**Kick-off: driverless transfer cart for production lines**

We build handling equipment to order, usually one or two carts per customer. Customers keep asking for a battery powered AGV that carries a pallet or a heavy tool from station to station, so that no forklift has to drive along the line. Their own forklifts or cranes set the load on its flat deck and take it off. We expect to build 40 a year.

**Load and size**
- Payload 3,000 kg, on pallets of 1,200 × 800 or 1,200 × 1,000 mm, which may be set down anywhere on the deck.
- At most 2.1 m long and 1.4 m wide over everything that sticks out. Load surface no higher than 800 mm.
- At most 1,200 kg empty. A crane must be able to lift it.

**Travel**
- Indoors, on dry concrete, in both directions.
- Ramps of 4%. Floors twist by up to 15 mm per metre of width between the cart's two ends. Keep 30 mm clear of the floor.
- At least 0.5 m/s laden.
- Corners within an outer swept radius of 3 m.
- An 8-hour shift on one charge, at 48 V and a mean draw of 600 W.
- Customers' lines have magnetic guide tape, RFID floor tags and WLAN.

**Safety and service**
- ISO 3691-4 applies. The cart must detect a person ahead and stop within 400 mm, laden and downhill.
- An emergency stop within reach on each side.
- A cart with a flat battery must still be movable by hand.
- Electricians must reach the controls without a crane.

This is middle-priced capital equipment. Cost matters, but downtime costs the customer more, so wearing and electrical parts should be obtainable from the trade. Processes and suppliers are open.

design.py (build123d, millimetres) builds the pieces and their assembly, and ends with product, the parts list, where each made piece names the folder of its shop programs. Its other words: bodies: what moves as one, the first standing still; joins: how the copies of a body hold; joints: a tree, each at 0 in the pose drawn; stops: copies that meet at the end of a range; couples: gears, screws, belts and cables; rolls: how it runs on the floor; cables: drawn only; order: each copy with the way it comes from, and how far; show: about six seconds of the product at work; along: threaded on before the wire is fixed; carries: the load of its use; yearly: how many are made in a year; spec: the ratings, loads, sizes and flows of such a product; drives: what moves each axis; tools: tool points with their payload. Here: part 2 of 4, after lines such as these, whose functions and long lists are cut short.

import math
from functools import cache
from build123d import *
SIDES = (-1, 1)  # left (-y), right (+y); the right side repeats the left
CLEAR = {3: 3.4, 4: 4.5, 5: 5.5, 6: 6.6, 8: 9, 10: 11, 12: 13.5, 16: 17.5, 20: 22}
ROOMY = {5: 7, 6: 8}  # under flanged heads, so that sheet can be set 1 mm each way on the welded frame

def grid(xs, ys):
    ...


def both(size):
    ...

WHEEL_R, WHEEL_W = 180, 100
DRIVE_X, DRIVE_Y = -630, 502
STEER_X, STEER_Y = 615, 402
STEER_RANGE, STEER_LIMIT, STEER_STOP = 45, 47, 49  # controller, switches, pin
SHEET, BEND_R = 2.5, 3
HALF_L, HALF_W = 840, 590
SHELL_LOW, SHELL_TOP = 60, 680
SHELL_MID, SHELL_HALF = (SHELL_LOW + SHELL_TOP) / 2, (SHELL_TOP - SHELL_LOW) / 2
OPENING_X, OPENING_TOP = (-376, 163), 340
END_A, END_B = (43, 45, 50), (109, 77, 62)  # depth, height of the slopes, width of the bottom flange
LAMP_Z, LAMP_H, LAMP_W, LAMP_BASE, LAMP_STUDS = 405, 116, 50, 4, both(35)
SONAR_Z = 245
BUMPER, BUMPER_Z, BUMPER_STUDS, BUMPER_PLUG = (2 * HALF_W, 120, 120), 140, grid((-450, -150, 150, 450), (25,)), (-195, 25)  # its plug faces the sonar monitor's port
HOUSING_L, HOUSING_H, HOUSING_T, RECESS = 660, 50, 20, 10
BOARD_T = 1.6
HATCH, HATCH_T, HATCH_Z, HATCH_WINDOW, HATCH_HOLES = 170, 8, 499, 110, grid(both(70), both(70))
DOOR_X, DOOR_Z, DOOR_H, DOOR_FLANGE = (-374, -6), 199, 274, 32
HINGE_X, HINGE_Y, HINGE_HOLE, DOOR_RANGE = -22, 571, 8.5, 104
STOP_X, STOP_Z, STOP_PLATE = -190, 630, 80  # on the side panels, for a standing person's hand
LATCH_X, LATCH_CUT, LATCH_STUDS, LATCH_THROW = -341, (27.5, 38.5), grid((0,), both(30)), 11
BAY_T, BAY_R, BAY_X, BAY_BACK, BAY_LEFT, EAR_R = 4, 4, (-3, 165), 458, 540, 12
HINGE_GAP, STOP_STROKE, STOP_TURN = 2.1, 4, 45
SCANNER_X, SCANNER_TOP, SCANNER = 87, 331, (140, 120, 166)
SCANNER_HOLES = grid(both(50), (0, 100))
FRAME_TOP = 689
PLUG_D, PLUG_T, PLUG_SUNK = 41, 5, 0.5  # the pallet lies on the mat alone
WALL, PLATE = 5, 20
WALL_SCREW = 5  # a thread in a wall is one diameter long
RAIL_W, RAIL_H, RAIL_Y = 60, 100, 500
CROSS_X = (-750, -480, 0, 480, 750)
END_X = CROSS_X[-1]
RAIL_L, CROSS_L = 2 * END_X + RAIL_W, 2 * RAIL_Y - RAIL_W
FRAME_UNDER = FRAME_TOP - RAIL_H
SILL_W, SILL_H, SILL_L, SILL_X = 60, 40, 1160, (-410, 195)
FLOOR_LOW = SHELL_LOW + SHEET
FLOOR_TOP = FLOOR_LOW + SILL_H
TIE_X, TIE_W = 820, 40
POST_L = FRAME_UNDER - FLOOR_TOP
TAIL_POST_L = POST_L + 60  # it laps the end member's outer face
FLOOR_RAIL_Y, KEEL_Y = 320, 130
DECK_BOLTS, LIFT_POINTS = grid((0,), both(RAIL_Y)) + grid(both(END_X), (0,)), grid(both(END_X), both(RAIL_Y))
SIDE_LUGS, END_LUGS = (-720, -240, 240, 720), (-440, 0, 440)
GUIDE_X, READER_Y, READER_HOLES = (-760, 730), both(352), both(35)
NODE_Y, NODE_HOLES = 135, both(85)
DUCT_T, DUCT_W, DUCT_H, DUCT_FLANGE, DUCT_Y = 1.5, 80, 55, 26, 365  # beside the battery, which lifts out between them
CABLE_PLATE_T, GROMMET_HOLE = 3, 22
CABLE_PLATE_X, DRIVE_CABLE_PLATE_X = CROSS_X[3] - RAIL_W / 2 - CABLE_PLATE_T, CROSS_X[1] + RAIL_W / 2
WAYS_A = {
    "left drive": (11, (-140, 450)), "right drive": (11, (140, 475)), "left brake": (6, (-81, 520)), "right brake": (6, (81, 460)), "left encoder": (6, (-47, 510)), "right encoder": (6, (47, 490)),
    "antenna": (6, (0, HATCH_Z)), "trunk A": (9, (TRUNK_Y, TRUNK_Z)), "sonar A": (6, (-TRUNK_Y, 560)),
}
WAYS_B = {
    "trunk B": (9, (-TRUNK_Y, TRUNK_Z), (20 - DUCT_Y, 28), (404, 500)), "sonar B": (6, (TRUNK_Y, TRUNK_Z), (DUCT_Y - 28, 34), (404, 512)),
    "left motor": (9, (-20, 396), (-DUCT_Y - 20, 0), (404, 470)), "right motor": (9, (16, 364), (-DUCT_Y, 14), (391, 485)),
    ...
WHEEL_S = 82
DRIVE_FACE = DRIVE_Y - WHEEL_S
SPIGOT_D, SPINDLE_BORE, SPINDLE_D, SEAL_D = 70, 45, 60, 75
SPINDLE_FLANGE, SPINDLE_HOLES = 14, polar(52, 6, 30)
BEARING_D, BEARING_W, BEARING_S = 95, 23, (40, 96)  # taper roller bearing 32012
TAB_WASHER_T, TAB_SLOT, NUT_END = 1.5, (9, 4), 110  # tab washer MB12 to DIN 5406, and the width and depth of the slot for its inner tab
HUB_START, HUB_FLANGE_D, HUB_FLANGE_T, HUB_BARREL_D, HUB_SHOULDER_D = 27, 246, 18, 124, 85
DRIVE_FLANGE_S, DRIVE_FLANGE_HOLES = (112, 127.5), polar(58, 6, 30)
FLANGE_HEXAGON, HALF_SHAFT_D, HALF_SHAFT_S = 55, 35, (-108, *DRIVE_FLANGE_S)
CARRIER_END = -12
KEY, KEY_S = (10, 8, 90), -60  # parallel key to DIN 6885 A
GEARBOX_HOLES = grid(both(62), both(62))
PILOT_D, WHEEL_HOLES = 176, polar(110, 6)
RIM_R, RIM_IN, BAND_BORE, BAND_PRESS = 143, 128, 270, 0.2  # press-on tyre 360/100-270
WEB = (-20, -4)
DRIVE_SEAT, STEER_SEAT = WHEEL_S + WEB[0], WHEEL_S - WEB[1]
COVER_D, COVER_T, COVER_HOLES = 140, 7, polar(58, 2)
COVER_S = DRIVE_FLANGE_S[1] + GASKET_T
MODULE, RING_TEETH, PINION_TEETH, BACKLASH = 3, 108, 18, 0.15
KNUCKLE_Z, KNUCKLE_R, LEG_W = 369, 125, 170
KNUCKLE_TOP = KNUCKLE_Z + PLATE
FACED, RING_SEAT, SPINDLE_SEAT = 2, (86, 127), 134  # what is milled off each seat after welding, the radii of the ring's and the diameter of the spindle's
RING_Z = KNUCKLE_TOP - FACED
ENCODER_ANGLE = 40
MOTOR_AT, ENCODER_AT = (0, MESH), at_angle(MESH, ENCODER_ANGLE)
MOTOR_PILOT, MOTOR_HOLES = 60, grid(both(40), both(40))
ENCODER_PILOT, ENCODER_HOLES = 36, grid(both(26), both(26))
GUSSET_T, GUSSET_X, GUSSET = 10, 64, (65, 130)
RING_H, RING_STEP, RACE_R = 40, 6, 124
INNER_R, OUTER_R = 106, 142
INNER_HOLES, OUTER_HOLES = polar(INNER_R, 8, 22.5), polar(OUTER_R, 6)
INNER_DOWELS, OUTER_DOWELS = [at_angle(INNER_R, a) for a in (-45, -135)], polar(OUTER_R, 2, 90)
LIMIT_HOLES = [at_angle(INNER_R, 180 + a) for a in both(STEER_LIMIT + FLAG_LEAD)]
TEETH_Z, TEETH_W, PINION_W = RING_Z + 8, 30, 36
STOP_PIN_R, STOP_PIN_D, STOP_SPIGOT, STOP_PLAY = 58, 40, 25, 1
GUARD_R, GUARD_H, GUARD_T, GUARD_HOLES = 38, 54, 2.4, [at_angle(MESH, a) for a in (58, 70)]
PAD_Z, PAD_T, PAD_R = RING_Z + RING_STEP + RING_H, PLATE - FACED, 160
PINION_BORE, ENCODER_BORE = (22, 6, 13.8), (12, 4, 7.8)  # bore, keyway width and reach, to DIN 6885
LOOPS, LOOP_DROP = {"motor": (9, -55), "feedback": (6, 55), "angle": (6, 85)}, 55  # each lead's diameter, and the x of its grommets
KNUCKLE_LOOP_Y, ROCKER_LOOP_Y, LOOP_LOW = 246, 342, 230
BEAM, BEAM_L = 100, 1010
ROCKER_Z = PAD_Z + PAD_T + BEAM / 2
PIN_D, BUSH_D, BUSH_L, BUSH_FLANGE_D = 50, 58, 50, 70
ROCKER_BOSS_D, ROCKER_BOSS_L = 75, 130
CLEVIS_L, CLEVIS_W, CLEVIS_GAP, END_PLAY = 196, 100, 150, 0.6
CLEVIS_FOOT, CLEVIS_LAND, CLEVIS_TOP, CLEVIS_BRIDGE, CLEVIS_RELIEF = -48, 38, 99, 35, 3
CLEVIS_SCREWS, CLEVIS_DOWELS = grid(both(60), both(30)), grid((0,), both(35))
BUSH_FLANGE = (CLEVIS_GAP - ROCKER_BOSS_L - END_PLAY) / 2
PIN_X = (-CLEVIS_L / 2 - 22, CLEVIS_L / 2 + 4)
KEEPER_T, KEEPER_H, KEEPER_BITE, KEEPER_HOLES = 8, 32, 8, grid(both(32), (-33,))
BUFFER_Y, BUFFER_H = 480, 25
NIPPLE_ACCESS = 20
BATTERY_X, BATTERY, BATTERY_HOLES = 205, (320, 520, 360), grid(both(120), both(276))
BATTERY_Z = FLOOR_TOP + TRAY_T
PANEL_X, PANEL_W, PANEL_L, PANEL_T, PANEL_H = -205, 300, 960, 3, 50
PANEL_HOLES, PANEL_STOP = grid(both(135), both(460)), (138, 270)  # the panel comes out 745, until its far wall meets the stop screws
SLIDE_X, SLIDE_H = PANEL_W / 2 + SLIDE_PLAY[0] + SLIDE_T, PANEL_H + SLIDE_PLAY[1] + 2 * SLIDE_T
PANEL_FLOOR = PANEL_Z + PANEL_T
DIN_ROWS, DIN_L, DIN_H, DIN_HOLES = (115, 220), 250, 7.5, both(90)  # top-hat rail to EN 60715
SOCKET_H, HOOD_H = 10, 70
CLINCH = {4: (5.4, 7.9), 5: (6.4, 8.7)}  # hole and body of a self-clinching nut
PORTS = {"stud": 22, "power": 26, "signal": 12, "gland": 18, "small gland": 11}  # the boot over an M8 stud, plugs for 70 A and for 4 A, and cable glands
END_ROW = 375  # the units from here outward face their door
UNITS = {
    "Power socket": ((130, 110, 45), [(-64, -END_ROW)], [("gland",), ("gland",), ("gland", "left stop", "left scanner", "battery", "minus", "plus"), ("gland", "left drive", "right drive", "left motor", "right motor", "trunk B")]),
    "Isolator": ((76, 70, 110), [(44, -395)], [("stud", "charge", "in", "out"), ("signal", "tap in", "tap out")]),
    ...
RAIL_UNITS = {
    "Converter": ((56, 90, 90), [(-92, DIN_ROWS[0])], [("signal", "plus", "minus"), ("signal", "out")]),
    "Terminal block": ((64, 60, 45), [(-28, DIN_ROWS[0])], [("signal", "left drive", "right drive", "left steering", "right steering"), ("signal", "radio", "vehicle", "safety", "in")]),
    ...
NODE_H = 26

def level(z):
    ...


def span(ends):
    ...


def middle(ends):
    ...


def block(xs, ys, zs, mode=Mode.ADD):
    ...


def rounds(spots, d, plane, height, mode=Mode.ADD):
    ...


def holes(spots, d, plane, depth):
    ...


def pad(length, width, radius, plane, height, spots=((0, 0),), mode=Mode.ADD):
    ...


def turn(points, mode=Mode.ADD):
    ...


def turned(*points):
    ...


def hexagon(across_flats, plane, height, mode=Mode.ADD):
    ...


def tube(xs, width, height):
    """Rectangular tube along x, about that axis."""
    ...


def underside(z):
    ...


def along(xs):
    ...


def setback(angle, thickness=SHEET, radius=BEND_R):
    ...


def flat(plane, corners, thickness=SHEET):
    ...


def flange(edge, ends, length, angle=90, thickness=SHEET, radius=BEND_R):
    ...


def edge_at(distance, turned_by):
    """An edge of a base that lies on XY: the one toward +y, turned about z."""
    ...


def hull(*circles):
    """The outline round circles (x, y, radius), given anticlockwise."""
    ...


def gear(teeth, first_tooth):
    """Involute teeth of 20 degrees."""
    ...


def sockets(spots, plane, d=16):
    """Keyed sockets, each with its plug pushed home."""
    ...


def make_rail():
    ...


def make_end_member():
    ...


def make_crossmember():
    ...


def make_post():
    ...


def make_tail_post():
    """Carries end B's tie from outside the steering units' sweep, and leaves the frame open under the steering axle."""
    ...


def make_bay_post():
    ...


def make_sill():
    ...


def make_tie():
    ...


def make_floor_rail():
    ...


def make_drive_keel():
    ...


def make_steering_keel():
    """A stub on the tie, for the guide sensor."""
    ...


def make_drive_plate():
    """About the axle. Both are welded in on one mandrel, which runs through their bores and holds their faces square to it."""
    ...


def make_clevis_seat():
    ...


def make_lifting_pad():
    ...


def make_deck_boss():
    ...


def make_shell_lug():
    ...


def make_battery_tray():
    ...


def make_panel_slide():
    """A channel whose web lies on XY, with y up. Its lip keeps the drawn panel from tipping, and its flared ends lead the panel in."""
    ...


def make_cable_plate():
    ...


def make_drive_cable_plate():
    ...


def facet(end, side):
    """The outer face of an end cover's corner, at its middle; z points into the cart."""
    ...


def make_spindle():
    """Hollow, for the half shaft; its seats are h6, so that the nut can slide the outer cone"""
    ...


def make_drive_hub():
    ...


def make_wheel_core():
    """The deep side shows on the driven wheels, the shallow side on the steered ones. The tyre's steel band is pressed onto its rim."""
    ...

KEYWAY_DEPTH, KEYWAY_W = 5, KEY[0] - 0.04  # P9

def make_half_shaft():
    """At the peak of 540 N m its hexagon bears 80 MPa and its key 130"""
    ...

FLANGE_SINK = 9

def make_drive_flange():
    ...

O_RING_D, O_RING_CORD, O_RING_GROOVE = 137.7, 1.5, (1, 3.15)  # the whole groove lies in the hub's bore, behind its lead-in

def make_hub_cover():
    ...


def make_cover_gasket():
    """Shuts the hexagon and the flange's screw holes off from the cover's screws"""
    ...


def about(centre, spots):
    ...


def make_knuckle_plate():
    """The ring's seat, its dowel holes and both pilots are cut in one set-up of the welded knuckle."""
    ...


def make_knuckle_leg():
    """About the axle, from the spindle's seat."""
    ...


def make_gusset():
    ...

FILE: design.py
def make_loop_plate():
    """It hangs from its top edge, under the knuckle's nose or the rocker, and its grommets hold one end of the loops between the two."""
    spots, land = [(x, -LOOP_DROP) for _, x in LOOPS.values()], 18
    left, right = spots[0][0] - land, spots[-1][0] + land
    with BuildPart() as p:
        flat(level(0), [(-30, 0), (left, land - LOOP_DROP), (left, -land - LOOP_DROP), (right, -land - LOOP_DROP), (right, land - LOOP_DROP), (30, 0)], CABLE_PLATE_T)
        fillet(p.edges().filter_by(Axis.Z).sort_by(Axis.Y)[:4], 8)
        holes(spots, GROMMET_HOLE, level(CABLE_PLATE_T), CABLE_PLATE_T)
    return p.part


def pinion(bore, key, reach):
    with BuildPart() as p:
        extrude(gear(PINION_TEETH, -90), PINION_W)
        turn(pinion_blank(bore), Mode.INTERSECT)
        block((0, reach), both(key / 2), (0, PINION_W), Mode.SUBTRACT)
    return p.part


def pinion_blank(bore):
    tip = MODULE * (PINION_TEETH / 2 + 1)
    return [(bore / 2, 0, 0.5), (tip, 0, 1), (tip, PINION_W, 1), (bore / 2, PINION_W, 0.5)]


def make_steering_pinion():
    """Case-hardened: with the wheel blocked, the drive's peak puts 900 MPa on its flanks and 160 on its roots."""
    return pinion(*PINION_BORE)


def make_encoder_pinion():
    return pinion(*ENCODER_BORE)


def make_pinion_guard():
    """A hood over both pinions, open toward the toothed ring."""
    outline = lambda r: hull((*ENCODER_AT, r), (*MOTOR_AT, r))
    with BuildPart() as p:
        extrude(outline(GUARD_R), GUARD_H)
        extrude(outline(GUARD_R - GUARD_T), GUARD_H - GUARD_T, mode=Mode.SUBTRACT)
        rounds(GUARD_HOLES, 14, level(0), GUARD_H)
        rounds([(0, 0)], MODULE * (RING_TEETH + 2) + 6, level(0), GUARD_H - GUARD_T, Mode.SUBTRACT)
        holes([(0, 0)], 2 * PAD_R + 6, level(GUARD_H), GUARD_T)
        holes(GUARD_HOLES, 6, level(GUARD_H), GUARD_H)
    return p.part


STOP_PIN_TOP = PAD_Z + PAD_T - 2 - KNUCKLE_TOP
STOP_PIN_PROFILE = [(0, -18), (STOP_SPIGOT / 2 - 0.1, -18, 1), (STOP_SPIGOT / 2 - 0.1, 0), (STOP_PIN_D / 2, 0), (STOP_PIN_D / 2, STOP_PIN_TOP, 1), (0, STOP_PIN_TOP)]


def make_stop_pin():
    with BuildPart() as p:
        turn(STOP_PIN_PROFILE)
    return p.part


SWITCH_HOLES = [(way * x, y) for x, y in LIMIT_HOLES for way in SIDES]  # each side uses the pair that is nearer to the cable plate


def make_ring_pad():
    """Its underside, the ring's seat, is faced and drilled on the welded rocker."""
    top, sweep = level(PAD_T / 2), STEER_STOP - math.degrees(STOP_PLAY / STOP_PIN_R)
    with BuildPart() as p:
        Cylinder(PAD_R, PAD_T)
        with BuildSketch(top):
            SlotArc(CenterArc((0, 0), STOP_PIN_R, -90 - sweep, 2 * sweep, mode=Mode.PRIVATE), STOP_PIN_D + 2 * STOP_PLAY)
        extrude(amount=-PAD_T, mode=Mode.SUBTRACT)
        holes(OUTER_HOLES, CLEAR[12], top, PAD_T)
        holes(OUTER_DOWELS, 10, top, PAD_T)
        holes(SWITCH_HOLES, 12, top, PAD_T)
    return p.part


def make_rocker_beam():
    with BuildPart() as p:
        tube(both(BEAM_L / 2), BEAM, BEAM)
        holes([(0, 0)], ROCKER_BOSS_D, Plane.XZ.offset(BEAM / 2), BEAM)
        holes(along(both(BUFFER_Y)), CLEAR[8], level(BEAM / 2), WALL)
        holes([(0, 0)], NIPPLE_ACCESS, underside(-BEAM / 2), WALL)
    return p.part


ROCKER_BOSS_PROFILE = [(BUSH_D / 2, -ROCKER_BOSS_L / 2, 1), (ROCKER_BOSS_D / 2 - 0.15, -ROCKER_BOSS_L / 2, 1), (ROCKER_BOSS_D / 2 - 0.15, ROCKER_BOSS_L / 2, 1), (BUSH_D / 2, ROCKER_BOSS_L / 2, 1)]
BUSH_BORE = PIN_D + 0.1  # closes to the pin's nominal size as the bush is pressed in
BUSH_PROFILE = [(BUSH_BORE / 2, -BUSH_L, 0.5), (BUSH_D / 2 + 0.045, -BUSH_L, 1), (BUSH_D / 2 + 0.045, 0), (BUSH_FLANGE_D / 2, 0), (BUSH_FLANGE_D / 2, BUSH_FLANGE, 0.5), (BUSH_BORE / 2, BUSH_FLANGE, 1)]
PIN_PROFILE = [(0, PIN_X[0]), (PIN_D / 2 - 0.04, PIN_X[0], 1), (PIN_D / 2 - 0.04, PIN_X[1], 2), (0, PIN_X[1])]
PIN_SLOT = (-CLEVIS_L / 2 - KEEPER_T - 0.3, -CLEVIS_L / 2 + 0.1)


def make_rocker_boss():
    with BuildPart() as p:
        turn(ROCKER_BOSS_PROFILE)
        holes([(0, 0)], 8, Plane.XZ.offset(ROCKER_BOSS_D / 2), ROCKER_BOSS_D / 2)  # M8 x 1, for the grease nipple
    return p.part


def make_rocker_bush():
    with BuildPart() as p:
        turn(BUSH_PROFILE)
    return p.part


def make_rocker_pin():
    with BuildPart() as p:
        turn(PIN_PROFILE)
        block(both(PIN_D), (-PIN_D, KEEPER_BITE - PIN_D / 2), PIN_SLOT, Mode.SUBTRACT)
    return p.part


def clevis_blank(stock=0):
    """About the pin, which runs along x, with y up; stock lies on the faces that are milled."""
    under = CLEVIS_TOP - CLEVIS_BRIDGE
    with BuildPart() as p:
        with BuildSketch():
            with Locations((-CLEVIS_L / 2 - stock, CLEVIS_FOOT)):
                Rectangle(CLEVIS_L + stock, CLEVIS_TOP + stock - CLEVIS_FOOT, align=Align.MIN)
            with Locations((0, under)):
                Rectangle(CLEVIS_GAP + 2 * CLEVIS_RELIEF, under - CLEVIS_LAND, align=(Align.CENTER, Align.MAX), mode=Mode.SUBTRACT)
            Rectangle(CLEVIS_GAP - 2 * stock, -2 * CLEVIS_FOOT, mode=Mode.SUBTRACT)
            fillet(vertices().filter_by_position(Axis.Y, under - 1, under + 1), 10)
        extrude(amount=CLEVIS_W / 2, both=True)
    return p.part


def make_clevis():
    """One piece, so that the holes of both cheeks are in line; it is screwed under the frame with the whole steering axle on it."""
    top, cheek = Plane.XZ.offset(-CLEVIS_TOP), Plane.YZ.offset(-CLEVIS_L / 2)
    with BuildPart() as p:
        add(clevis_blank())
        rounds([(0, 0)], PIN_D, cheek, CLEVIS_L, Mode.SUBTRACT)
        rounds([(y, z) for z, y in KEEPER_HOLES], 8, cheek, (CLEVIS_L - CLEVIS_GAP) / 2, Mode.SUBTRACT)
        rounds(CLEVIS_SCREWS, 16, top, CLEVIS_BRIDGE, Mode.SUBTRACT)
        rounds(CLEVIS_DOWELS, 12, top, CLEVIS_BRIDGE, Mode.SUBTRACT)
    return p.part


def make_keeper():
    """Keeps the pin from turning and from sliding out; about the pin."""
    with BuildPart() as p:
        pad(96, KEEPER_H, 4, level(0), KEEPER_T, [(0, KEEPER_BITE - PIN_D / 2 - 0.2 - KEEPER_H / 2)])
        holes(KEEPER_HOLES, CLEAR[8], level(KEEPER_T), KEEPER_T)
    return p.part


# ---------------------------------------------------------------- electrical panel

def unit_screws(name):
    offset = {"Isolator": 26, "Service box": 0}.get(name, 10)  # clear of handle and buttons
    return [(way * offset, way * (UNITS[name][0][1] / 2 + 6)) for way in SIDES]


UNIT_SCREWS = [spot for name, (_, places, _) in UNITS.items() for place in places for spot in about(place, unit_screws(name))]
DIN_SCREWS = grid(DIN_HOLES, DIN_ROWS)


def make_panel_box():
    t, corner = PANEL_T, setback(90, PANEL_T)
    half_w, half_l = PANEL_W / 2 - corner, PANEL_L / 2 - corner
    with BuildPart() as p:
        block(both(half_w), both(half_l), (0, t))
        for turned_by in (90, -90):
            flange(edge_at(half_w, turned_by), both(half_l - 2), PANEL_H - corner, 90, t)
        for turned_by in (0, 180):
            wall = flange(edge_at(half_l, turned_by), both(half_w - 2), PANEL_H - corner, 90, t)
            pad(100, 20, 9, wall, t, [(0, 23)], Mode.SUBTRACT)  # grip
        holes(PANEL_HOLES, ROOMY[WALL_SCREW], level(t), t)
        holes(UNIT_SCREWS + DIN_SCREWS, CLINCH[4][0], level(t), t)
    return p.part


# ---------------------------------------------------------------- bought parts

def shank(d, length):
    return [(d / 2, -length, min(0.12 * d, 0.6)), (0, -length)]


@cache
def make_cap_screw(d, length):
    head, key = {3: (5.5, 2.5), 4: (7, 3), 5: (8.5, 4), 6: (10, 5), 8: (13, 6), 10: (16, 8), 12: (18, 10), 16: (24, 14), 20: (30, 17)}[d]
    with BuildPart() as p:
        turn([(0, d), (head / 2, d, d / 10), (head / 2, 0), (d / 2, 0), *shank(d, length)])
        hexagon(key, level(d), -0.55 * d, Mode.SUBTRACT)
    return p.part


@cache
def make_button_screw(d, length, flanged=False):
    head, high, key = {4: (7.6, 2.2, 2.5), 5: (9.5, 2.75, 3), 6: (10.5, 3.3, 4)}[d]
    with BuildPart() as p:
        if flanged:
            rounds([(0, 0)], {5: 11.8, 6: 13.6}[d], level(0), d / 5)
        turn([(0, high), (0.25 * head, high), (0.45 * head, 0.4 * high), (head / 2, 0.15 * high), (head / 2, 0), (d / 2, 0), *shank(d, length)])
        hexagon(key, level(high), -0.6 * high, Mode.SUBTRACT)
    return p.part


def make_countersunk_screw(d, length):
    with BuildPart() as p:
        turn([(0, 0), (1.12 * d, 0), (d / 2, -0.62 * d), *shank(d, length)])
        hexagon(0.6 * d, level(0), -0.4 * d, Mode.SUBTRACT)
    return p.part


def make_nut(d, across_flats, height):
    with BuildPart() as p:
        hexagon(across_flats, level(0), height)
        holes([(0, 0)], d, level(height), height)
    return p.part


def make_washer(bore, outside, thickness):
    return turned((bore / 2, 0), (outside / 2, 0), (outside / 2, thickness), (bore / 2, thickness))


def make_dowel(d, length):
    return turned((0, 0), (d / 2, 0, d / 10), (d / 2, length, d / 10), (0, length))


def make_clinch_nut(d):
    hole, body = CLINCH[d]
    return turned((d / 2, -0.9), (hole / 2, -0.9), (hole / 2, 0), (body / 2, 0), (body / 2, 2), (d / 2, 2))


def make_sealing_cap():
    """A steel cup whose rubber coat, 1 thick, is squeezed by 15%; cup and coat are drawn as one"""
    r = SPINDLE_BORE / 2 + 0.15
    return turned((0, 0), (r, 0), (r, -7, 0.7), (r - 2, -7), (r - 2, -2), (0, -2))


def make_grease_nipple():
    with BuildPart() as p:
        turn([(0.8, 11), (2.2, 11), (3.25, 9), (2.4, 7), (3.5, 3), (4, 0), (4, -5.5, 0.5), (0.8, -5.5)])
        hexagon(9, level(0), 3)
        holes([(0, 0)], 1.6, level(3), 3)
    return p.part


def make_grommet(cable):
    """Split, so that it goes onto a cable that has its plugs."""
    r, t = GROMMET_HOLE / 2, CABLE_PLATE_T
    return turned((cable / 2, -4), (r + 3, -4, 1), (r + 3, 0), (r + 0.3, 0), (r + 0.3, t), (r + 1.5, t), (r - 1, t + 4), (cable / 2, t + 4))


def make_edge_trim():
    """The sheet's edge lies on the y axis, and the sheet toward +x."""
    with BuildPart() as p:
        block((-1.5, 7), both(28), (-1.5, DUCT_T + 1.5))
        fillet(p.edges().filter_by(Axis.Y), 1)
        block((0, 7), both(28), (0.1, DUCT_T - 0.1), Mode.SUBTRACT)
    return p.part


def make_weld_stud(d, collar, length):
    return turned((0, 0), (collar / 2, 0), (collar / 2, d / 5), (d / 2, d / 5), (d / 2, length, 0.4), (0, length))


def make_bearing_cone():
    return turned((SPINDLE_D / 2, 0, 1), (42, 0), (44.5, 3), (39.5, BEARING_W), (SPINDLE_D / 2, BEARING_W, 1))


def make_bearing_cup():
    return turned((43.9, 5.5), (BEARING_D / 2, 5.5), (BEARING_D / 2, BEARING_W, 1), (39.53, BEARING_W))


def make_shaft_seal():
    return turned((BEARING_D / 2, 0), (BEARING_D / 2, 10, 0.5), (45.5, 10), (45.5, 2), (40, 2), (40, 7), (SEAL_D / 2, 7), (SEAL_D / 2, 5.5), (38.5, 3), (38.5, 0))


def make_lock_nut():
    with BuildPart() as p:
        turn([(SPINDLE_D / 2, 0), (36.5, 0), (40, 2), (40, 11), (SPINDLE_D / 2, 11)])
        with PolarLocations(40, 4):
            Box(6, 7, 24, mode=Mode.SUBTRACT)
    return p.part


def make_tab_washer():
    """Its inner tab lies in the spindle's slot, and one outer tab is bent into the nut. The other tabs are drawn flat"""
    t = TAB_WASHER_T
    with BuildPart() as p:
        add(make_washer(SPINDLE_D + 0.1, 73, t))
        block(both(4), (27.5, 32), (0, t))
        with BuildSketch():
            with PolarLocations(39, 16, 360 / 17, 360 * 16 / 17):
                Rectangle(8, 6.5)
        extrude(amount=t)
        flat(Plane.XZ.offset(-3.25), [(35, 0), (37.1 + t, 0), (37.1 + t, 7), (37.1, 7), (37.1, t), (35, t)], 6.5)
    return p.part


def make_tread():
    return turned((RIM_R, -WHEEL_W / 2), (WHEEL_R, -WHEEL_W / 2, 4), (WHEEL_R, WHEEL_W / 2, 4), (RIM_R, WHEEL_W / 2))


def make_tyre_band():
    return turned((BAND_BORE / 2, -WHEEL_W / 2, 1), (RIM_R, -WHEEL_W / 2), (RIM_R, WHEEL_W / 2), (BAND_BORE / 2, WHEEL_W / 2, 1))


def make_o_ring():
    with BuildPart() as p:
        Torus((O_RING_D + O_RING_CORD) / 2, O_RING_CORD / 2)
    return p.part


def make_key():
    with BuildPart() as p:
        with BuildSketch(Plane.XZ.offset(KEYWAY_DEPTH - HALF_SHAFT_D / 2)):
            with Locations((0, KEY_S)):
                SlotOverall(KEY[2], KEY[0], rotation=90)
        extrude(amount=-KEY[1])
    return p.part


# The drive set, along the axle
GEARBOX_FLANGE, MOTOR_S, BRAKE_S, ENCODER_S, DRIVE_SET_END = -PLATE - 15, -190, -320, -358, -388
DRIVE_PLUGS = {"motor": (43, -280), "brake": (42, -339), "encoder": (29, -373)}


def plug_on_top(name, d):
    height, s = DRIVE_PLUGS[name]
    sockets([(0, 0)], Plane((0, height - 2, s), (1, 0, 0), (0, 1, 0)), d)


def make_drive_gearbox():
    with BuildPart() as p:
        turn([(25.05, -14), (SPIGOT_D / 2 - 0.02, -14, 1), (SPIGOT_D / 2 - 0.02, -PLATE), (60, -PLATE), (60, -175, 4), (15.05, -175), (15.05, -170), (52, -170), (52, -90), (25.05, -90)])
        pad(150, 150, 12, level(-PLATE), GEARBOX_FLANGE + PLATE)
        pad(90, 90, 8, level(-175), MOTOR_S + 175)
        holes([(0, 0)], 50.1, level(0), 90)
        holes([(0, 0)], 30.1, level(-170), 20)
        holes(GEARBOX_HOLES, CLEAR[10], level(-PLATE), 15)
    return p.part


def make_drive_carrier():
    floor = HALF_SHAFT_S[0] - 2
    with BuildPart() as p:
        turn([(HALF_SHAFT_D / 2, CARRIER_END, 0.8), (25, CARRIER_END), (25, -90.1), (50, -90.1), (50, -130), (0, -130), (0, floor), (HALF_SHAFT_D / 2, floor)])
        block(both(KEY[0] / 2), (0, HALF_SHAFT_D / 2 + 3.3), (floor, 0), Mode.SUBTRACT)
    return p.part


def make_drive_sun():
    return turned((0, -130.2), (30, -130.2), (30, -169.9), (15, -169.9), (15, -188), (9.5, -188), (9.5, -155), (0, -155))


def make_drive_motor():
    with BuildPart() as p:
        pad(86, 86, 14, level(MOTOR_S), BRAKE_S - MOTOR_S)
        turn([(0, MOTOR_S), (9.55, MOTOR_S), (9.55, -204.9), (23.5, -204.9), (23.5, -305.1), (9.55, -305.1), (9.55, BRAKE_S), (0, BRAKE_S)], Mode.SUBTRACT)
        plug_on_top("motor", 26)
    return p.part


def make_drive_rotor():
    return turned((0, -157), (9.5, -157), (9.5, -205), (23, -205), (23, -305), (9.5, -305), (9.5, -350), (4, -350), (4, -380), (0, -380))


def make_brake():
    with BuildPart() as p:
        turn([(10, BRAKE_S), (42, BRAKE_S), (42, ENCODER_S, 2), (10, ENCODER_S), (10, -332.2), (33, -332.2), (33, -325.8), (10, -325.8)])
        plug_on_top("brake", 14)
    return p.part


def make_brake_disc():
    return turned((9.5, -326), (32, -326), (32, -332), (9.5, -332))


def make_drive_encoder():
    with BuildPart() as p:
        turn([(4.05, ENCODER_S), (29, ENCODER_S), (29, DRIVE_SET_END, 2), (0, DRIVE_SET_END), (0, -382), (4.05, -382)])
        plug_on_top("encoder", 14)
    return p.part


# The steering set and the angle encoder, from the knuckle plate's underside
SHAFT_SHOULDER = TEETH_Z - (PINION_W - TEETH_W) / 2 - KNUCKLE_Z
SHAFT_END = SHAFT_SHOULDER + PINION_W - 0.5
STEER_PLUGS = {"motor": (-30, -170), "feedback": (30, -238)}


def plug_aside(name):
    x, z = STEER_PLUGS[name]
    return Plane((x, 0, z), (0, 1, 0), (x, 0, 0))


def keyed_end(bore, screw):
    d, key, reach = bore
    rounds([(0, 0)], d - 0.02, level(SHAFT_SHOULDER), SHAFT_END - SHAFT_SHOULDER)
    block((d / 4, reach - 0.3), both(key / 2 - 0.01), (SHAFT_SHOULDER + 2, SHAFT_END - 2))
    holes([(0, 0)], screw, level(SHAFT_END), 19)


def make_steering_gearbox():
    """Its nose carries the output bearings up through the knuckle plate, to just under the pinion."""
    with BuildPart() as p:
        pad(100, 100, 8, level(0), -12)
        turn([(0, PLATE), (MOTOR_PILOT / 2 - 0.02, PLATE, 1), (MOTOR_PILOT / 2 - 0.02, 0), (40, 0), (40, -115, 3), (0, -115)])
        turn([(0, PLATE), (15.05, PLATE), (15.05, -40), (33, -40), (33, -105), (11.05, -105), (11.05, -115), (0, -115)], Mode.SUBTRACT)
        holes(MOTOR_HOLES, CLEAR[8], level(0), 12)
    return p.part


def make_steering_shaft():
    with BuildPart() as p:
        turn([(0, SHAFT_SHOULDER), (15, SHAFT_SHOULDER), (15, -40.1), (31, -40.1), (31, -70), (0, -70)])
        keyed_end(PINION_BORE, 8)
    return p.part


def make_steering_sun():
    return turned((0, -70.2), (20, -70.2), (20, -104.9), (11, -104.9), (11, -114), (7, -114), (7, -88), (0, -88))


def make_steering_motor():
    with BuildPart() as p:
        pad(60, 60, 8, level(-115), -105)
        turn([(0, -115), (7.05, -115), (7.05, -127.9), (16.5, -127.9), (16.5, -205.1), (7.05, -205.1), (7.05, -220), (0, -220)], Mode.SUBTRACT)
        sockets([(0, 0)], plug_aside("motor"), 20)
    return p.part


def make_steering_rotor():
    return turned((0, -90), (7, -90), (7, -128), (16, -128), (16, -205), (7, -205), (7, -219), (4, -219), (4, -244), (0, -244))


def make_motor_encoder():
    with BuildPart() as p:
        pad(60, 60, 8, level(-220), -32)
        holes([(0, 0)], 8.1, level(-220), 26)
        sockets([(0, 0)], plug_aside("feedback"), 14)
    return p.part


ANGLE_ENCODER_L = 60


def make_angle_encoder():
    with BuildPart() as p:
        pad(64, 64, 6, level(0), -6)
        turn([(0, 5), (ENCODER_PILOT / 2 - 0.02, 5, 0.5), (ENCODER_PILOT / 2 - 0.02, 0), (29, 0), (29, -ANGLE_ENCODER_L, 2), (0, -ANGLE_ENCODER_L)])
        turn([(0, 5), (8.55, 5), (8.55, -19.9), (20, -19.9), (20, -24.1), (0, -24.1)], Mode.SUBTRACT)
        holes(ENCODER_HOLES, CLEAR[5], level(0), 6)
        sockets([(0, 0)], underside(-ANGLE_ENCODER_L))
    return p.part


def make_encoder_shaft():
    with BuildPart() as p:
        turn([(0, SHAFT_SHOULDER), (8.5, SHAFT_SHOULDER), (8.5, -20), (19, -20), (19, -24), (0, -24)])
        keyed_end(ENCODER_BORE, 5)
    return p.part


# The slewing ring, from its seat on the knuckle plate
BALL_Z, BALL_R, INNER_SINK, RING_THREAD = 23, 8, 11, 24
FLAG_HOLES = along(both(INNER_R))


def make_inner_ring():
    with BuildPart() as p:
        turn([(88, 0, 1), (RACE_R, 0), (RACE_R, BALL_Z - BALL_R), (RACE_R + BALL_R, BALL_Z), (RACE_R, BALL_Z + BALL_R), (RACE_R, RING_H), (88, RING_H, 1)])
        holes(INNER_HOLES, CLEAR[10], level(RING_H), RING_H)
        holes(INNER_HOLES, 18, level(RING_H), INNER_SINK)
        rounds(INNER_DOWELS, 10, level(0), 14, Mode.SUBTRACT)
        holes(FLAG_HOLES, 4, level(RING_H), 12)
    return p.part


def make_toothed_ring():
    race, top = RACE_R + 0.05, RING_STEP + RING_H
    with BuildPart() as p:
        with Locations((0, 0, TEETH_Z - RING_Z)):
            add(extrude(gear(RING_TEETH, 90 + 180 / RING_TEETH), TEETH_W, mode=Mode.PRIVATE))
        rounds([(0, 0)], 312, level(RING_STEP), RING_H)
        turn([(0, 0), (race, 0), (race, BALL_Z - BALL_R), (race + BALL_R, BALL_Z), (race, BALL_Z + BALL_R), (race, top), (0, top)], Mode.SUBTRACT)
        holes(OUTER_HOLES, 12, level(top), RING_THREAD)
        holes(OUTER_DOWELS, 10, level(top), 12)
    return p.part


LIMIT_L, LIMIT_GAP = 40, 1


def make_limit_switch():
    with BuildPart() as p:
        turn([(0, 0), (6, 0, 0.5), (6, LIMIT_L, 0.5), (0, LIMIT_L)])
    return p.part


def make_buffer():
    return turned((0, BUFFER_H), (20, BUFFER_H, 1), (20, 0), (4, 0), *shank(8, 23))


def make_lifting_eye():
    with BuildPart() as p:
        with Locations((0, 0, 36)):
            Torus(28, 8, rotation=(0, 90, 0))
        turn([(0, 14), (13, 14), (20, 8), (20, 0), (10, 0), *shank(20, 30)])
    return p.part


def make_deck_plug():
    r = PLUG_D / 2
    return turned((0, 0), (r, 0), (r + 0.6, -1.5), (r + 0.6, -PLUG_T, 1), (0, -PLUG_T))


# What stands on the shell's outside points to -z.
def make_lamp():
    with BuildPart() as p:
        with BuildSketch(level(-LAMP_BASE)):
            Ellipse(LAMP_W / 2 - 2, LAMP_H / 2 - 2)
            split(bisect_by=Plane.YZ)
        revolve(axis=Axis((0, 0, -LAMP_BASE), (0, 1, 0)), revolution_arc=180)
        with BuildSketch():
            SlotOverall(LAMP_H, LAMP_W, rotation=90)
        extrude(amount=-LAMP_BASE)
        rounds([(0, y) for y in LAMP_STUDS], 5, level(0), 10)
        rounds([(0, 0)], 12, level(0), 8)
    return p.part


SONAR_PROUD, CORNER_SONAR, END_SONAR = 26, (18, 21, 22), (30, 34, 25)  # thread, head, length behind the face


def make_sonar(thread, head, length):
    return turned((0, 1 - SONAR_PROUD), (head / 2 - 3, 1 - SONAR_PROUD), (head / 2 - 3, -SONAR_PROUD), (head / 2, -SONAR_PROUD, 1.5), (head / 2, 0), (thread / 2, 0), (thread / 2, length, 0.8), (0, length))


BUMPER_BOSS = 10


def make_bumper():
    """Foam on a rail with studs, drawn as one."""
    length, height, depth = BUMPER
    with BuildPart() as p:
        pad(length, height, 30, level(0), -depth)
        fillet(p.edges().group_by(Axis.Z)[0], 20)
        rounds(BUMPER_STUDS, 8, level(0), 16)
        rounds([BUMPER_PLUG], 12, level(0), BUMPER_BOSS)
    return p.part


def make_antenna():
    return turned((0, 0), (35, 0), (35, 14, 4), (5, 14), (5, 22), (0, 22))


def make_stop_plate():
    with BuildPart() as p:
        pad(STOP_PLATE, STOP_PLATE, 5, level(0), -6)
        rounds([(0, 0)], 22, level(0), 14)
        holes([(0, 0)], 12, level(14), 20)
    return p.part


def make_stop_knob():
    with BuildPart() as p:
        turn([(0, 16), (8, 16), (8, 14), (5.95, 14), (5.95, -6 - STOP_STROKE), (26, -6 - STOP_STROKE), (26, -16), (22, -21), (0, -22)])
        pad(58, 24, 11, level(-11), -19, [(2, 0)])
        fillet(p.edges().group_by(Axis.Z)[0], 4)
    return p.part


STOP_PLUG = (24, 30)


def make_stop_contacts():
    with BuildPart() as p:
        pad(2 * STOP_PLUG[0], 44, 4, level(SHEET), 45)
        rounds([(0, 0)], 22, level(SHEET), 19, Mode.SUBTRACT)
        sockets([(0, 0)], Plane((STOP_PLUG[0], 0, STOP_PLUG[1]), (0, 1, 0), (1, 0, 0)), 14)
    return p.part


BOLT_Z, BOLT_TIP = (2 * SHEET + 0.8, 19.5), OPENING_X[0] + 2 - LATCH_X  # its ramp stands at 60 degrees to its travel, so that the strike pushes it back


def make_latch_body():
    with BuildPart() as p:
        pad(LATCH_CUT[0] - 0.5, LATCH_CUT[1] - 0.5, 3, level(-2), BOLT_Z[1] + 5.5)
        pad(LATCH_CUT[0] - 0.5, 76, 5, level(SHEET), 5)
        holes(LATCH_STUDS, 5.8, level(SHEET + 5), 5)
        block(both(14), both(7.1), (BOLT_Z[0] - 0.1, BOLT_Z[1] + 0.1), Mode.SUBTRACT)
        block((-8.55, LATCH_THROW - 2.45), both(7.1), (-2, BOLT_Z[1]), Mode.SUBTRACT)
    return p.part


def make_latch_bolt():
    with BuildPart() as p:
        flat(Plane.XZ.offset(-7), [(BOLT_TIP, BOLT_Z[0]), (10, BOLT_Z[0]), (10, BOLT_Z[1]), (BOLT_TIP + 7, BOLT_Z[1]), (BOLT_TIP, BOLT_Z[0] + 1.5)], 14)
        block((-8.5, -2.5), both(7), (-2, BOLT_Z[1]))  # finger grip
    return p.part


PIN_GROOVE = SHEET + HINGE_GAP + BAY_T + 0.3


def make_hinge_pin():
    return turned((0, 2), (6.5, 2, 0.5), (6.5, 0), (4, 0), (4, -PIN_GROOVE), (3, -PIN_GROOVE), (3, -PIN_GROOVE - 0.75), (4, -PIN_GROOVE - 0.75), (4, -12, 0.8), (0, -12))


def make_e_clip():
    with BuildPart() as p:
        add(make_washer(6, 12, 0.7))
        block((0, 7), both(2.6), (0, 0.7), Mode.SUBTRACT)
    return p.part


# The scanner hangs upside down: origin at the top of its back, -y out of the cart.
SCANNER_PANES = {"Scanner display": ((92, 54), [(5, -101)]), "Scanner lamp window": ((23, 38), [(-45, -42)]), "Scanner key": ((17, 11), [(34, -148), (55, -148)])}
SCANNER_FRONT = Plane.XZ.offset(SCANNER[1])
SCANNER_THREADS = [(x, DOOR_Z + z - SCANNER_TOP) for x, z in SCANNER_HOLES]


def make_scanner():
    width, depth, height = SCANNER
    with BuildPart() as p:
        block(both(width / 2), (-depth, 0), (-height, 0))
        fillet(p.edges().filter_by(Axis.Y), 7)
        chamfer(p.edges().group_by(Axis.Y)[0], 3)
        for size, spots in SCANNER_PANES.values():
            pad(*size, 4, SCANNER_FRONT, -3, spots, Mode.SUBTRACT)
        rounds(SCANNER_THREADS, 6, Plane.XZ, 12, Mode.SUBTRACT)
        sockets([(0, -30)], level(0))
    return p.part


def make_scanner_pane(name):
    with BuildPart() as p:
        pad(*SCANNER_PANES[name][0], 4, SCANNER_FRONT.offset(-3), 2.5)
    return p.part


def make_scanner_hood():
    return turned((0, 0), (56, 0), (56, -12), (53, -12), (44, -78), (46, -78), (46, -90, 3), (0, -90))


def make_guide_sensor():
    with BuildPart() as p:
        pad(30, 2 * KEEL_Y + 30, 4, level(0), -16)
        holes([(0, y) for y in both(KEEL_Y)], CLEAR[WALL_SCREW], level(0), 16)
        rounds([(0, y) for y in both(KEEL_Y)], 13, level(-16), 10, Mode.SUBTRACT)
        sockets([(0, 0)], level(0), 14)
    return p.part


READER_PLUG = -48


def make_tag_reader():
    with BuildPart() as p:
        pad(94, 44, 4, level(0), -20, [(0, READER_PLUG + 2)])
        pad(94, 50, 4, level(0), -3.5, [(0, -15)])
        holes(along(READER_HOLES), CLEAR[WALL_SCREW], level(0), 3.5)
        sockets([(0, READER_PLUG)], level(0), 14)
    return p.part


def make_field_box(ports):
    with BuildPart() as p:
        pad(2 * NODE_HOLES[1] + 20, 30, 5, level(0), 6)
        pad(2 * NODE_HOLES[1] - 24, 30, 5, level(0), NODE_H)
        holes(along(NODE_HOLES), CLEAR[WALL_SCREW], level(6), 6)
        sockets(along(ports.values()), level(NODE_H), 14)
    return p.part


BATTERY_PLUGS = {"plus": (-105, 300, 28), "minus": (-160, 315, 28), "battery": (-215, 322, 14)}  # y, z and diameter; the small one is the BMS's data line


def make_battery():
    length, width, height = BATTERY
    with BuildPart() as p:
        pad(length - 10, width - 10, 10, level(0), height)
        pad(length, width, 12, level(height), -25)
        pad(length - 40, width + 60, 8, level(0), 5)
        holes(BATTERY_HOLES, CLEAR[8], level(5), 5)
        for y in both(200):  # handles
            block(both(60), (y - 8, y + 8), (height, height + 30))
            block(both(48), (y - 8, y + 8), (height, height + 22), Mode.SUBTRACT)
        for y, z, d in BATTERY_PLUGS.values():
            sockets([(-y, z)], Plane((5 - length / 2, 0, 0), (0, -1, 0), (-1, 0, 0)), d)
    return p.part


def port_spots(name):
    """Each port's kind and place."""
    (length, width, _), _, rows = (UNITS | RAIL_UNITS)[name]
    return {label: (kind, (length * ((i + 0.5) / len(row) - 0.5), width * ((j + 0.5) / len(rows) - 0.5))) for j, (kind, *row) in enumerate(rows) for i, label in enumerate(row)}


def add_ports(name, plane):
    for kind, d in PORTS.items():
        spots = [spot for its_kind, spot in port_spots(name).values() if its_kind == kind]
        if spots and kind in ("power", "signal"):
            sockets(spots, plane, d)
        elif spots:
            rounds(spots, d, plane, SOCKET_H)

def make_unit(name):
    length, width, height = UNITS[name][0]
    front = Plane.XZ.offset(width / 2)
    with BuildPart() as p:
        pad(length, width, 4, level(0), height)
        pad(16, 22, 4, level(0), 3, [(x, y - math.copysign(6, y)) for x, y in unit_screws(name)])
        holes(unit_screws(name), CLEAR[4], level(3), 3)
        add_ports(name, level(height))
        if name.endswith("drive"):  # cooling fins
            pad(4, 10, 1, level(6), height - 12, grid([x * way for x in range(18, 56, 9) for way in SIDES], both(width / 2)), Mode.SUBTRACT)
        if name == "Isolator":
            rounds([(0, 80)], 38, front, 6)
            pad(12, 50, 5, front, 24, [(0, 80)])
        if name == "Charge socket":  # two poles and the pilot, each deep in its sleeve
            pad(32, 50, 4, front, 2, [(0, 80)])
            holes([(0, 66), (0, 94)], 9, front.offset(2), 28)
            holes([(0, 80)], 4, front.offset(2), 20)
        if name == "Service box":
            rounds(along((-44, -18, 18, 44)), 22, Plane(front.location * Pos(0, 64)), 8)  # key switch for automatic, off and manual; reset; brake release; its 24 V inlet
            pad(3, 18, 1, front, 26, [(-44, 64)])  # key
            pad(56, 20, 2, front, -1, [(-24, 93)], Mode.SUBTRACT)  # charge gauge
            sockets([(32, 93)], front, 22)  # for the pendant
        if name in HARNESS_PLUGS:  # the insert, which stands up into the plug, and the locking levers
            pad(length - 20, width / 2 - 20, 3, level(height), 12, [(0, -width / 4)])
            pad(24, 16, 4, front, 5, grid(both(38), (height,)))
    return p.part


HARNESS_PLUGS = {"Power socket": "Power plug", "Signal socket": "Signal plug"}  # all that leaves the panel goes through these two, one behind each door


def make_harness_plug(name):
    length, width, height = UNITS[name][0]
    with BuildPart() as p:
        pad(length, width / 2, 4, level(height), HOOD_H, [(0, -width / 4)])
        pad(length - 19.8, width / 2 - 19.8, 3, level(height), 13, [(0, -width / 4)], Mode.SUBTRACT)
        add_ports(name, Plane((0, -width / 2, height + HOOD_H)))
    return p.part


def make_din_rail():
    with BuildPart() as p:
        side = [(13.5, 0), (13.5, DIN_H - 1), (17.5, DIN_H - 1), (17.5, DIN_H), (12.5, DIN_H), (12.5, 1)]
        flat(Plane.YZ.offset(-DIN_L / 2), side + [(-y, z) for y, z in reversed(side)], DIN_L)
        holes(along(DIN_HOLES), CLEAR[4], level(1), 1)
    return p.part


def make_rail_unit(name):
    length, width, height = RAIL_UNITS[name][0]
    with BuildPart() as p:
        pad(length, width, 3, level(DIN_H), height - DIN_H)
        for way in SIDES:  # catches
            flat(Plane.YZ.offset(-length / 2 + 4), [(way * y, DIN_H + z) for y, z in ((17.55, 0), (19, 0), (19, -4), (18, -4), (17, -1.05), (17.55, -1.05))], length - 8)
        add_ports(name, level(height))
    return p.part


# ---------------------------------------------------------------- places

def on(places, spots=((0, 0),), z=0, turned_by=Rot()):
    return [place * Pos(x, y, z) * turned_by for place in places for x, y in spots]


OVER, ACROSS, UPRIGHT = Rot(180, 0, 0), Rot(0, 0, 90), Rot(0, -90, 0)
GROUND = [Pos()]
HALF_TURNS = [Rot(), Rot(0, 0, 180)]
OUTWARD = Rot(90, 0, 0)  # z to the left, y up
KNUCKLES = [Pos(STEER_X, side * STEER_Y) * half for side, half in zip(SIDES, HALF_TURNS)]
DRIVE_AXLES = [Pos(DRIVE_X, side * DRIVE_FACE, WHEEL_R) * half * OUTWARD for side, half in zip(SIDES, HALF_TURNS)]
STEER_AXLES = [knuckle * Pos(0, WHEEL_S, WHEEL_R) * OUTWARD for knuckle in KNUCKLES]
AXLES = DRIVE_AXLES + STEER_AXLES
WHEELS = on(DRIVE_AXLES, z=WHEEL_S) + on(STEER_AXLES, z=WHEEL_S, turned_by=OVER)
BEARINGS = [axle * Pos(0, 0, s) * way for axle in AXLES for s, way in zip(BEARING_S, (Rot(), OVER))]
STEER_SETS, ANGLE_ENCODERS = on(KNUCKLES, [MOTOR_AT], KNUCKLE_Z), on(KNUCKLES, [ENCODER_AT], KNUCKLE_Z)
ENCODER_SHAFTS = on(ANGLE_ENCODERS, turned_by=Rot(0, 0, ENCODER_ANGLE - 90))
PIVOTS = [Pos(STEER_X, side * STEER_Y) for side in SIDES]
ROCKER = Location(Plane((STEER_X, 0, ROCKER_Z), (0, 1, 0), (1, 0, 0)))  # z along the pin, y up
END_COVERS = [Location(Plane((way * (HALF_L + end[0]), 0, SHELL_MID), (0, -way, 0), (-way, 0, 0))) for way, end in zip(SIDES, (END_A, END_B))]
FACETS = [cover * facet(end, side) for cover, end in zip(END_COVERS, (END_A, END_B)) for side in SIDES]
LAMPS, CORNER_SONARS, END_SONARS = on(FACETS, [(0, LAMP_Z - SHELL_MID)]), on(FACETS, [(0, SONAR_Z - SHELL_MID)]), on(END_COVERS, [(0, SONAR_Z - SHELL_MID)])
HATCH_PLACE = END_COVERS[0] * Pos(0, HATCH_Z - SHELL_MID)
BUMPERS = on(END_COVERS, [(0, BUMPER_Z - SHELL_MID)])
STRIP_BOARDS = on(END_COVERS, z=SHEET + HOUSING_T + BOARD_T, turned_by=OVER)
DOORS = [Pos(0, side * HALF_W, DOOR_Z) * Rot(side * 90, 0, 0) for side in SIDES]
STOP_PLACES = [Pos(STOP_X, side * HALF_W, STOP_Z) * Rot(side * 90, 0, 0) for side in SIDES]
BAYS = [Pos(0, side * BAY_BACK, DOOR_Z) * Rot(-side * 90, 0, 0) for side in SIDES]
SCANNERS = [Pos(SCANNER_X, side * (BAY_BACK + BAY_T), SCANNER_TOP) * half for side, half in zip(SIDES, HALF_TURNS)]
HINGES = [Pos(HINGE_X, side * HINGE_Y, DOOR_Z + way * DOOR_H / 2) * turned_by for side in SIDES for way, turned_by in ((1, Rot()), (-1, OVER))]
TIES = [Pos(way * TIE_X, 0, FLOOR_LOW + SILL_H / 2) * Rot(0, 0, -way * 90) for way in SIDES]
BUS_BOXES, SONAR_MONITORS = on(TIES, [(NODE_Y, 0)], SILL_H / 2), on(TIES, [(-NODE_Y, 0)], SILL_H / 2)
READERS = on(TIES[:1], along(READER_Y), -SILL_H / 2 - SHEET)
GUIDES = [Pos(x, 0, FLOOR_LOW) for x in GUIDE_X]
PANEL = Pos(PANEL_X, 0, PANEL_FLOOR)
BATTERY_PLACE = Pos(BATTERY_X, 0, BATTERY_Z)
FEET = [(x, side, z) for side in SIDES for x, z in ((-TIE_X, FLOOR_TOP), (SILL_X[0], SHELL_LOW), (SILL_X[1], SHELL_LOW), (TIE_X, FLOOR_TOP))]
FACING = {1: Rot(), -1: Rot(0, 0, 180)}
CABLE_PLATE, DRIVE_CABLE_PLATE = (Location(Plane.YZ.offset(x)) for x in (CABLE_PLATE_X, DRIVE_CABLE_PLATE_X))
LOOP_PLATES = on(KNUCKLES, [(0, KNUCKLE_LOOP_Y)], KNUCKLE_Z, OUTWARD) + on(KNUCKLES, [(0, ROCKER_LOOP_Y)], PAD_Z + PAD_T, OUTWARD)
# Each grommet: its plate, its cable's diameter and its place
GROMMETS = [("Cable plate-1", d, CABLE_PLATE * Pos(*at)) for d, at, *_ in WAYS_B.values()] + [("Drive cable plate-1", d, DRIVE_CABLE_PLATE * Pos(*at)) for d, at in WAYS_A.values()]
GROMMETS += [(f"Loop plate-{k + 1}", d, plate * Pos(x, -LOOP_DROP)) for k, plate in enumerate(LOOP_PLATES) for d, x in LOOPS.values()]
CLEVIS_SEAT_PLACE = Pos(STEER_X, 0, ROCKER_Z + CLEVIS_TOP)
DUCT_Z = FRAME_UNDER - DUCT_H
LUG_Z = SHELL_TOP - SHEET
LIMIT_Z = RING_Z + RING_H + 4 + LIMIT_GAP


def units(name):
    return [PANEL * Pos(x, y) * FACING[-1 if y >= END_ROW else 1] for x, y in (UNITS | RAIL_UNITS)[name][1]]


def grommets(cable):
    return [place for _, d, place in GROMMETS if d == cable]


def panes(name):
    return [scanner * Pos(x, 0, z) for scanner in SCANNERS for x, z in SCANNER_PANES[name][1]]


def copies(piece, places):
    return [place * piece for place in places]


if __name__ == "__main__":
    assembly = Compound(children=[
        *copies(make_rail(), on(GROUND, grid((0,), both(RAIL_Y)), FRAME_TOP - RAIL_H / 2)),  # Rail
        *copies(make_end_member(), on(GROUND, along(both(END_X)), FRAME_TOP - RAIL_H / 2, ACROSS)),  # End member
        *copies(make_crossmember(), on(GROUND, along(CROSS_X[1:-1]), FRAME_TOP - RAIL_H / 2, ACROSS)),  # Crossmember
        *copies(make_deck_boss(), on(GROUND, DECK_BOLTS, FRAME_TOP)),  # Deck boss
        *copies(make_shell_lug(), [Pos(x, side * (RAIL_Y + RAIL_W / 2), LUG_Z) * FACING[side] for side in SIDES for x in SIDE_LUGS] + [Pos(way * RAIL_L / 2, y, LUG_Z) * Rot(0, 0, -way * 90) for way in SIDES for y in END_LUGS]),  # Shell lug
        *copies(make_post(), on(GROUND, grid(SILL_X[:1], both(RAIL_Y)), FLOOR_TOP + POST_L / 2, UPRIGHT)),  # Post
        Pos(RAIL_L / 2 + SILL_W / 2, 0, FLOOR_TOP + TAIL_POST_L / 2) * UPRIGHT * make_tail_post(),  # Tail post-1
        *copies(make_bay_post(), on(GROUND, grid(SILL_X[1:], both(RAIL_Y)), FLOOR_TOP + POST_L / 2, UPRIGHT)),  # Bay post
        *copies(make_sill(), on(GROUND, along(SILL_X), FLOOR_LOW + SILL_H / 2, ACROSS)),  # Sill
        *copies(make_tie(), TIES),  # Tie
        *copies(make_floor_rail(), on(GROUND, grid((0,), both(FLOOR_RAIL_Y)), FLOOR_LOW + SILL_H / 2)),  # Floor rail
        *copies(make_drive_keel(), on(GROUND, grid((0,), both(KEEL_Y)), FLOOR_LOW + SILL_H / 2)),  # Drive keel
        *copies(make_steering_keel(), on(GROUND, grid((0,), both(KEEL_Y)), FLOOR_LOW + SILL_H / 2)),  # Steering keel
        *copies(make_drive_plate(), [Pos(DRIVE_X, y, WHEEL_R) * OUTWARD for y in (-DRIVE_FACE, DRIVE_FACE - PLATE)]),  # Drive plate
        CLEVIS_SEAT_PLACE * make_clevis_seat(),  # Clevis seat-1
        *copies(make_lifting_pad(), on(GROUND, LIFT_POINTS, FRAME_UNDER)),  # Lifting pad
        Pos(BATTERY_X, 0, FLOOR_TOP) * make_battery_tray(),  # Battery tray-1
        CABLE_PLATE * make_cable_plate(),  # Cable plate-1
        DRIVE_CABLE_PLATE * make_drive_cable_plate(),  # Drive cable plate-1
        *copies(make_panel_slide(), [Pos(PANEL_X + way * SLIDE_X, 0, FLOOR_TOP + SLIDE_H / 2) * Rot(0, 0, -way * 90) * OUTWARD for way in SIDES]),  # Panel slide

        *copies(make_spindle(), AXLES),  # Spindle
        *copies(make_cap_screw(10, 30), on(AXLES, SPINDLE_HOLES, SPINDLE_FLANGE)),  # Spindle screw
        *copies(make_bearing_cone(), BEARINGS),  # Bearing cone
        *copies(make_bearing_cup(), BEARINGS),  # Bearing cup
        *copies(make_shaft_seal(), on(AXLES, z=HUB_START)),  # Shaft seal
        *copies(make_tab_washer(), on(AXLES, z=BEARING_S[1])),  # Tab washer
        *copies(make_lock_nut(), on(AXLES, z=BEARING_S[1] + TAB_WASHER_T)),  # Lock nut
        *copies(make_wheel_core(), WHEELS),  # Wheel core
        *copies(make_tyre_band(), WHEELS),  # Tyre band
        *copies(make_tread(), WHEELS),  # Tread
        *copies(make_drive_hub(), DRIVE_AXLES),  # Drive hub
        *copies(make_washer(13, 24, 2.5), on(DRIVE_AXLES, WHEEL_HOLES, DRIVE_SEAT + span(WEB))),  # Drive wheel washer
        *copies(make_cap_screw(12, 35), on(DRIVE_AXLES, WHEEL_HOLES, DRIVE_SEAT + span(WEB) + 2.5)),  # Drive wheel bolt
        *copies(make_half_shaft(), DRIVE_AXLES),  # Half shaft
        *copies(make_key(), DRIVE_AXLES),  # Key
        *copies(make_drive_flange(), DRIVE_AXLES),  # Drive flange
        *copies(make_cap_screw(8, 25), on(DRIVE_AXLES, DRIVE_FLANGE_HOLES, DRIVE_FLANGE_S[1] - FLANGE_SINK)),  # Flange screw
        *copies(make_cover_gasket(), on(DRIVE_AXLES, z=DRIVE_FLANGE_S[1])),  # Cover gasket
        *copies(make_hub_cover(), on(DRIVE_AXLES, z=COVER_S)),  # Hub cover
        *copies(make_o_ring(), on(DRIVE_AXLES, z=COVER_S + middle(O_RING_GROOVE))),  # O-ring
        *copies(make_countersunk_screw(5, 16), on(DRIVE_AXLES, COVER_HOLES, COVER_S + COVER_T - 0.15)),  # Hub cover screw
        *copies(make_drive_gearbox(), DRIVE_AXLES),  # Drive gearbox
        *copies(make_drive_carrier(), DRIVE_AXLES),  # Drive carrier
        *copies(make_drive_sun(), DRIVE_AXLES),  # Drive sun
        *copies(make_drive_motor(), DRIVE_AXLES),  # Drive motor
        *copies(make_drive_rotor(), DRIVE_AXLES),  # Drive rotor
        *copies(make_brake(), DRIVE_AXLES),  # Brake
        *copies(make_brake_disc(), DRIVE_AXLES),  # Brake disc
        *copies(make_drive_encoder(), DRIVE_AXLES),  # Drive encoder
        *copies(make_cap_screw(10, 30), on(DRIVE_AXLES, GEARBOX_HOLES, GEARBOX_FLANGE, OVER)),  # Gearbox screw

        Pos(STEER_X, 0, ROCKER_Z) * ACROSS * make_rocker_beam(),  # Rocker beam-1
        ROCKER * make_rocker_boss(),  # Rocker boss-1
        *copies(make_rocker_bush(), [ROCKER * way * Pos(0, 0, ROCKER_BOSS_L / 2) for way in (OVER, Rot())]),  # Rocker bush
        Pos(STEER_X, 0, ROCKER_Z) * OUTWARD * make_clevis(),  # Clevis-1
        *copies(make_dowel(12, 32), on([CLEVIS_SEAT_PLACE], CLEVIS_DOWELS, -20)),  # Clevis dowel
        *copies(make_cap_screw(16, 45), on([CLEVIS_SEAT_PLACE], CLEVIS_SCREWS, PLATE)),  # Clevis screw
        ROCKER * make_rocker_pin(),  # Rocker pin-1
        ROCKER * Pos(0, 0, -CLEVIS_L / 2 - KEEPER_T) * make_keeper(),  # Keeper-1
        *copies(make_cap_screw(8, 25), on([ROCKER], KEEPER_HOLES, -CLEVIS_L / 2 - KEEPER_T, OVER)),  # Keeper screw
        *copies(make_buffer(), on(GROUND, grid((STEER_X,), both(BUFFER_Y)), ROCKER_Z + BEAM / 2)),  # Buffer
        *copies(make_nut(8, 13, 9.2), on(GROUND, grid((STEER_X,), both(BUFFER_Y)), ROCKER_Z + BEAM / 2 - WALL, OVER)),  # Buffer nut
        Pos(STEER_X, 0, ROCKER_Z - ROCKER_BOSS_D / 2) * OVER * make_grease_nipple(),  # Grease nipple-1
        *copies(make_ring_pad(), on(KNUCKLES, z=PAD_Z + PAD_T / 2)),  # Ring pad
        *copies(make_loop_plate(), LOOP_PLATES),  # Loop plate
        *copies(make_limit_switch(), on(PIVOTS, LIMIT_HOLES, LIMIT_Z)),  # Limit switch
        *copies(make_nut(12, 18, 6), on(PIVOTS, LIMIT_HOLES, PAD_Z + PAD_T)),  # Limit switch nut
        *copies(make_toothed_ring(), on(KNUCKLES, z=RING_Z)),  # Toothed ring
        *copies(make_inner_ring(), on(KNUCKLES, z=RING_Z)),  # Inner ring
        *copies(make_cap_screw(12, 40), on(KNUCKLES, OUTER_HOLES, PAD_Z + PAD_T)),  # Outer ring screw
        *copies(make_cap_screw(10, 45), on(KNUCKLES, INNER_HOLES, RING_Z + RING_H - INNER_SINK)),  # Inner ring screw
        *copies(make_dowel(10, 24), on(KNUCKLES, OUTER_DOWELS, PAD_Z - 12)),  # Outer dowel
        *copies(make_dowel(10, 24), on(KNUCKLES, INNER_DOWELS, RING_Z - 12)),  # Inner dowel
        *copies(make_cap_screw(4, 8), on(PIVOTS, FLAG_HOLES[:1], RING_Z + RING_H)),  # Limit flag
        *copies(make_knuckle_plate(), on(KNUCKLES, z=KNUCKLE_Z)),  # Knuckle plate
        *copies(make_knuckle_leg(), STEER_AXLES),  # Knuckle leg
        *copies(make_gusset(), on(KNUCKLES, grid(both(GUSSET_X), (WHEEL_S + PLATE - FACED,)), KNUCKLE_Z, Location(Plane.YZ))),  # Gusset
        *copies(make_stop_pin(), on(KNUCKLES, [(0, -STOP_PIN_R)], KNUCKLE_TOP)),  # Stop pin
        *copies(make_steering_gearbox(), STEER_SETS),  # Steering gearbox
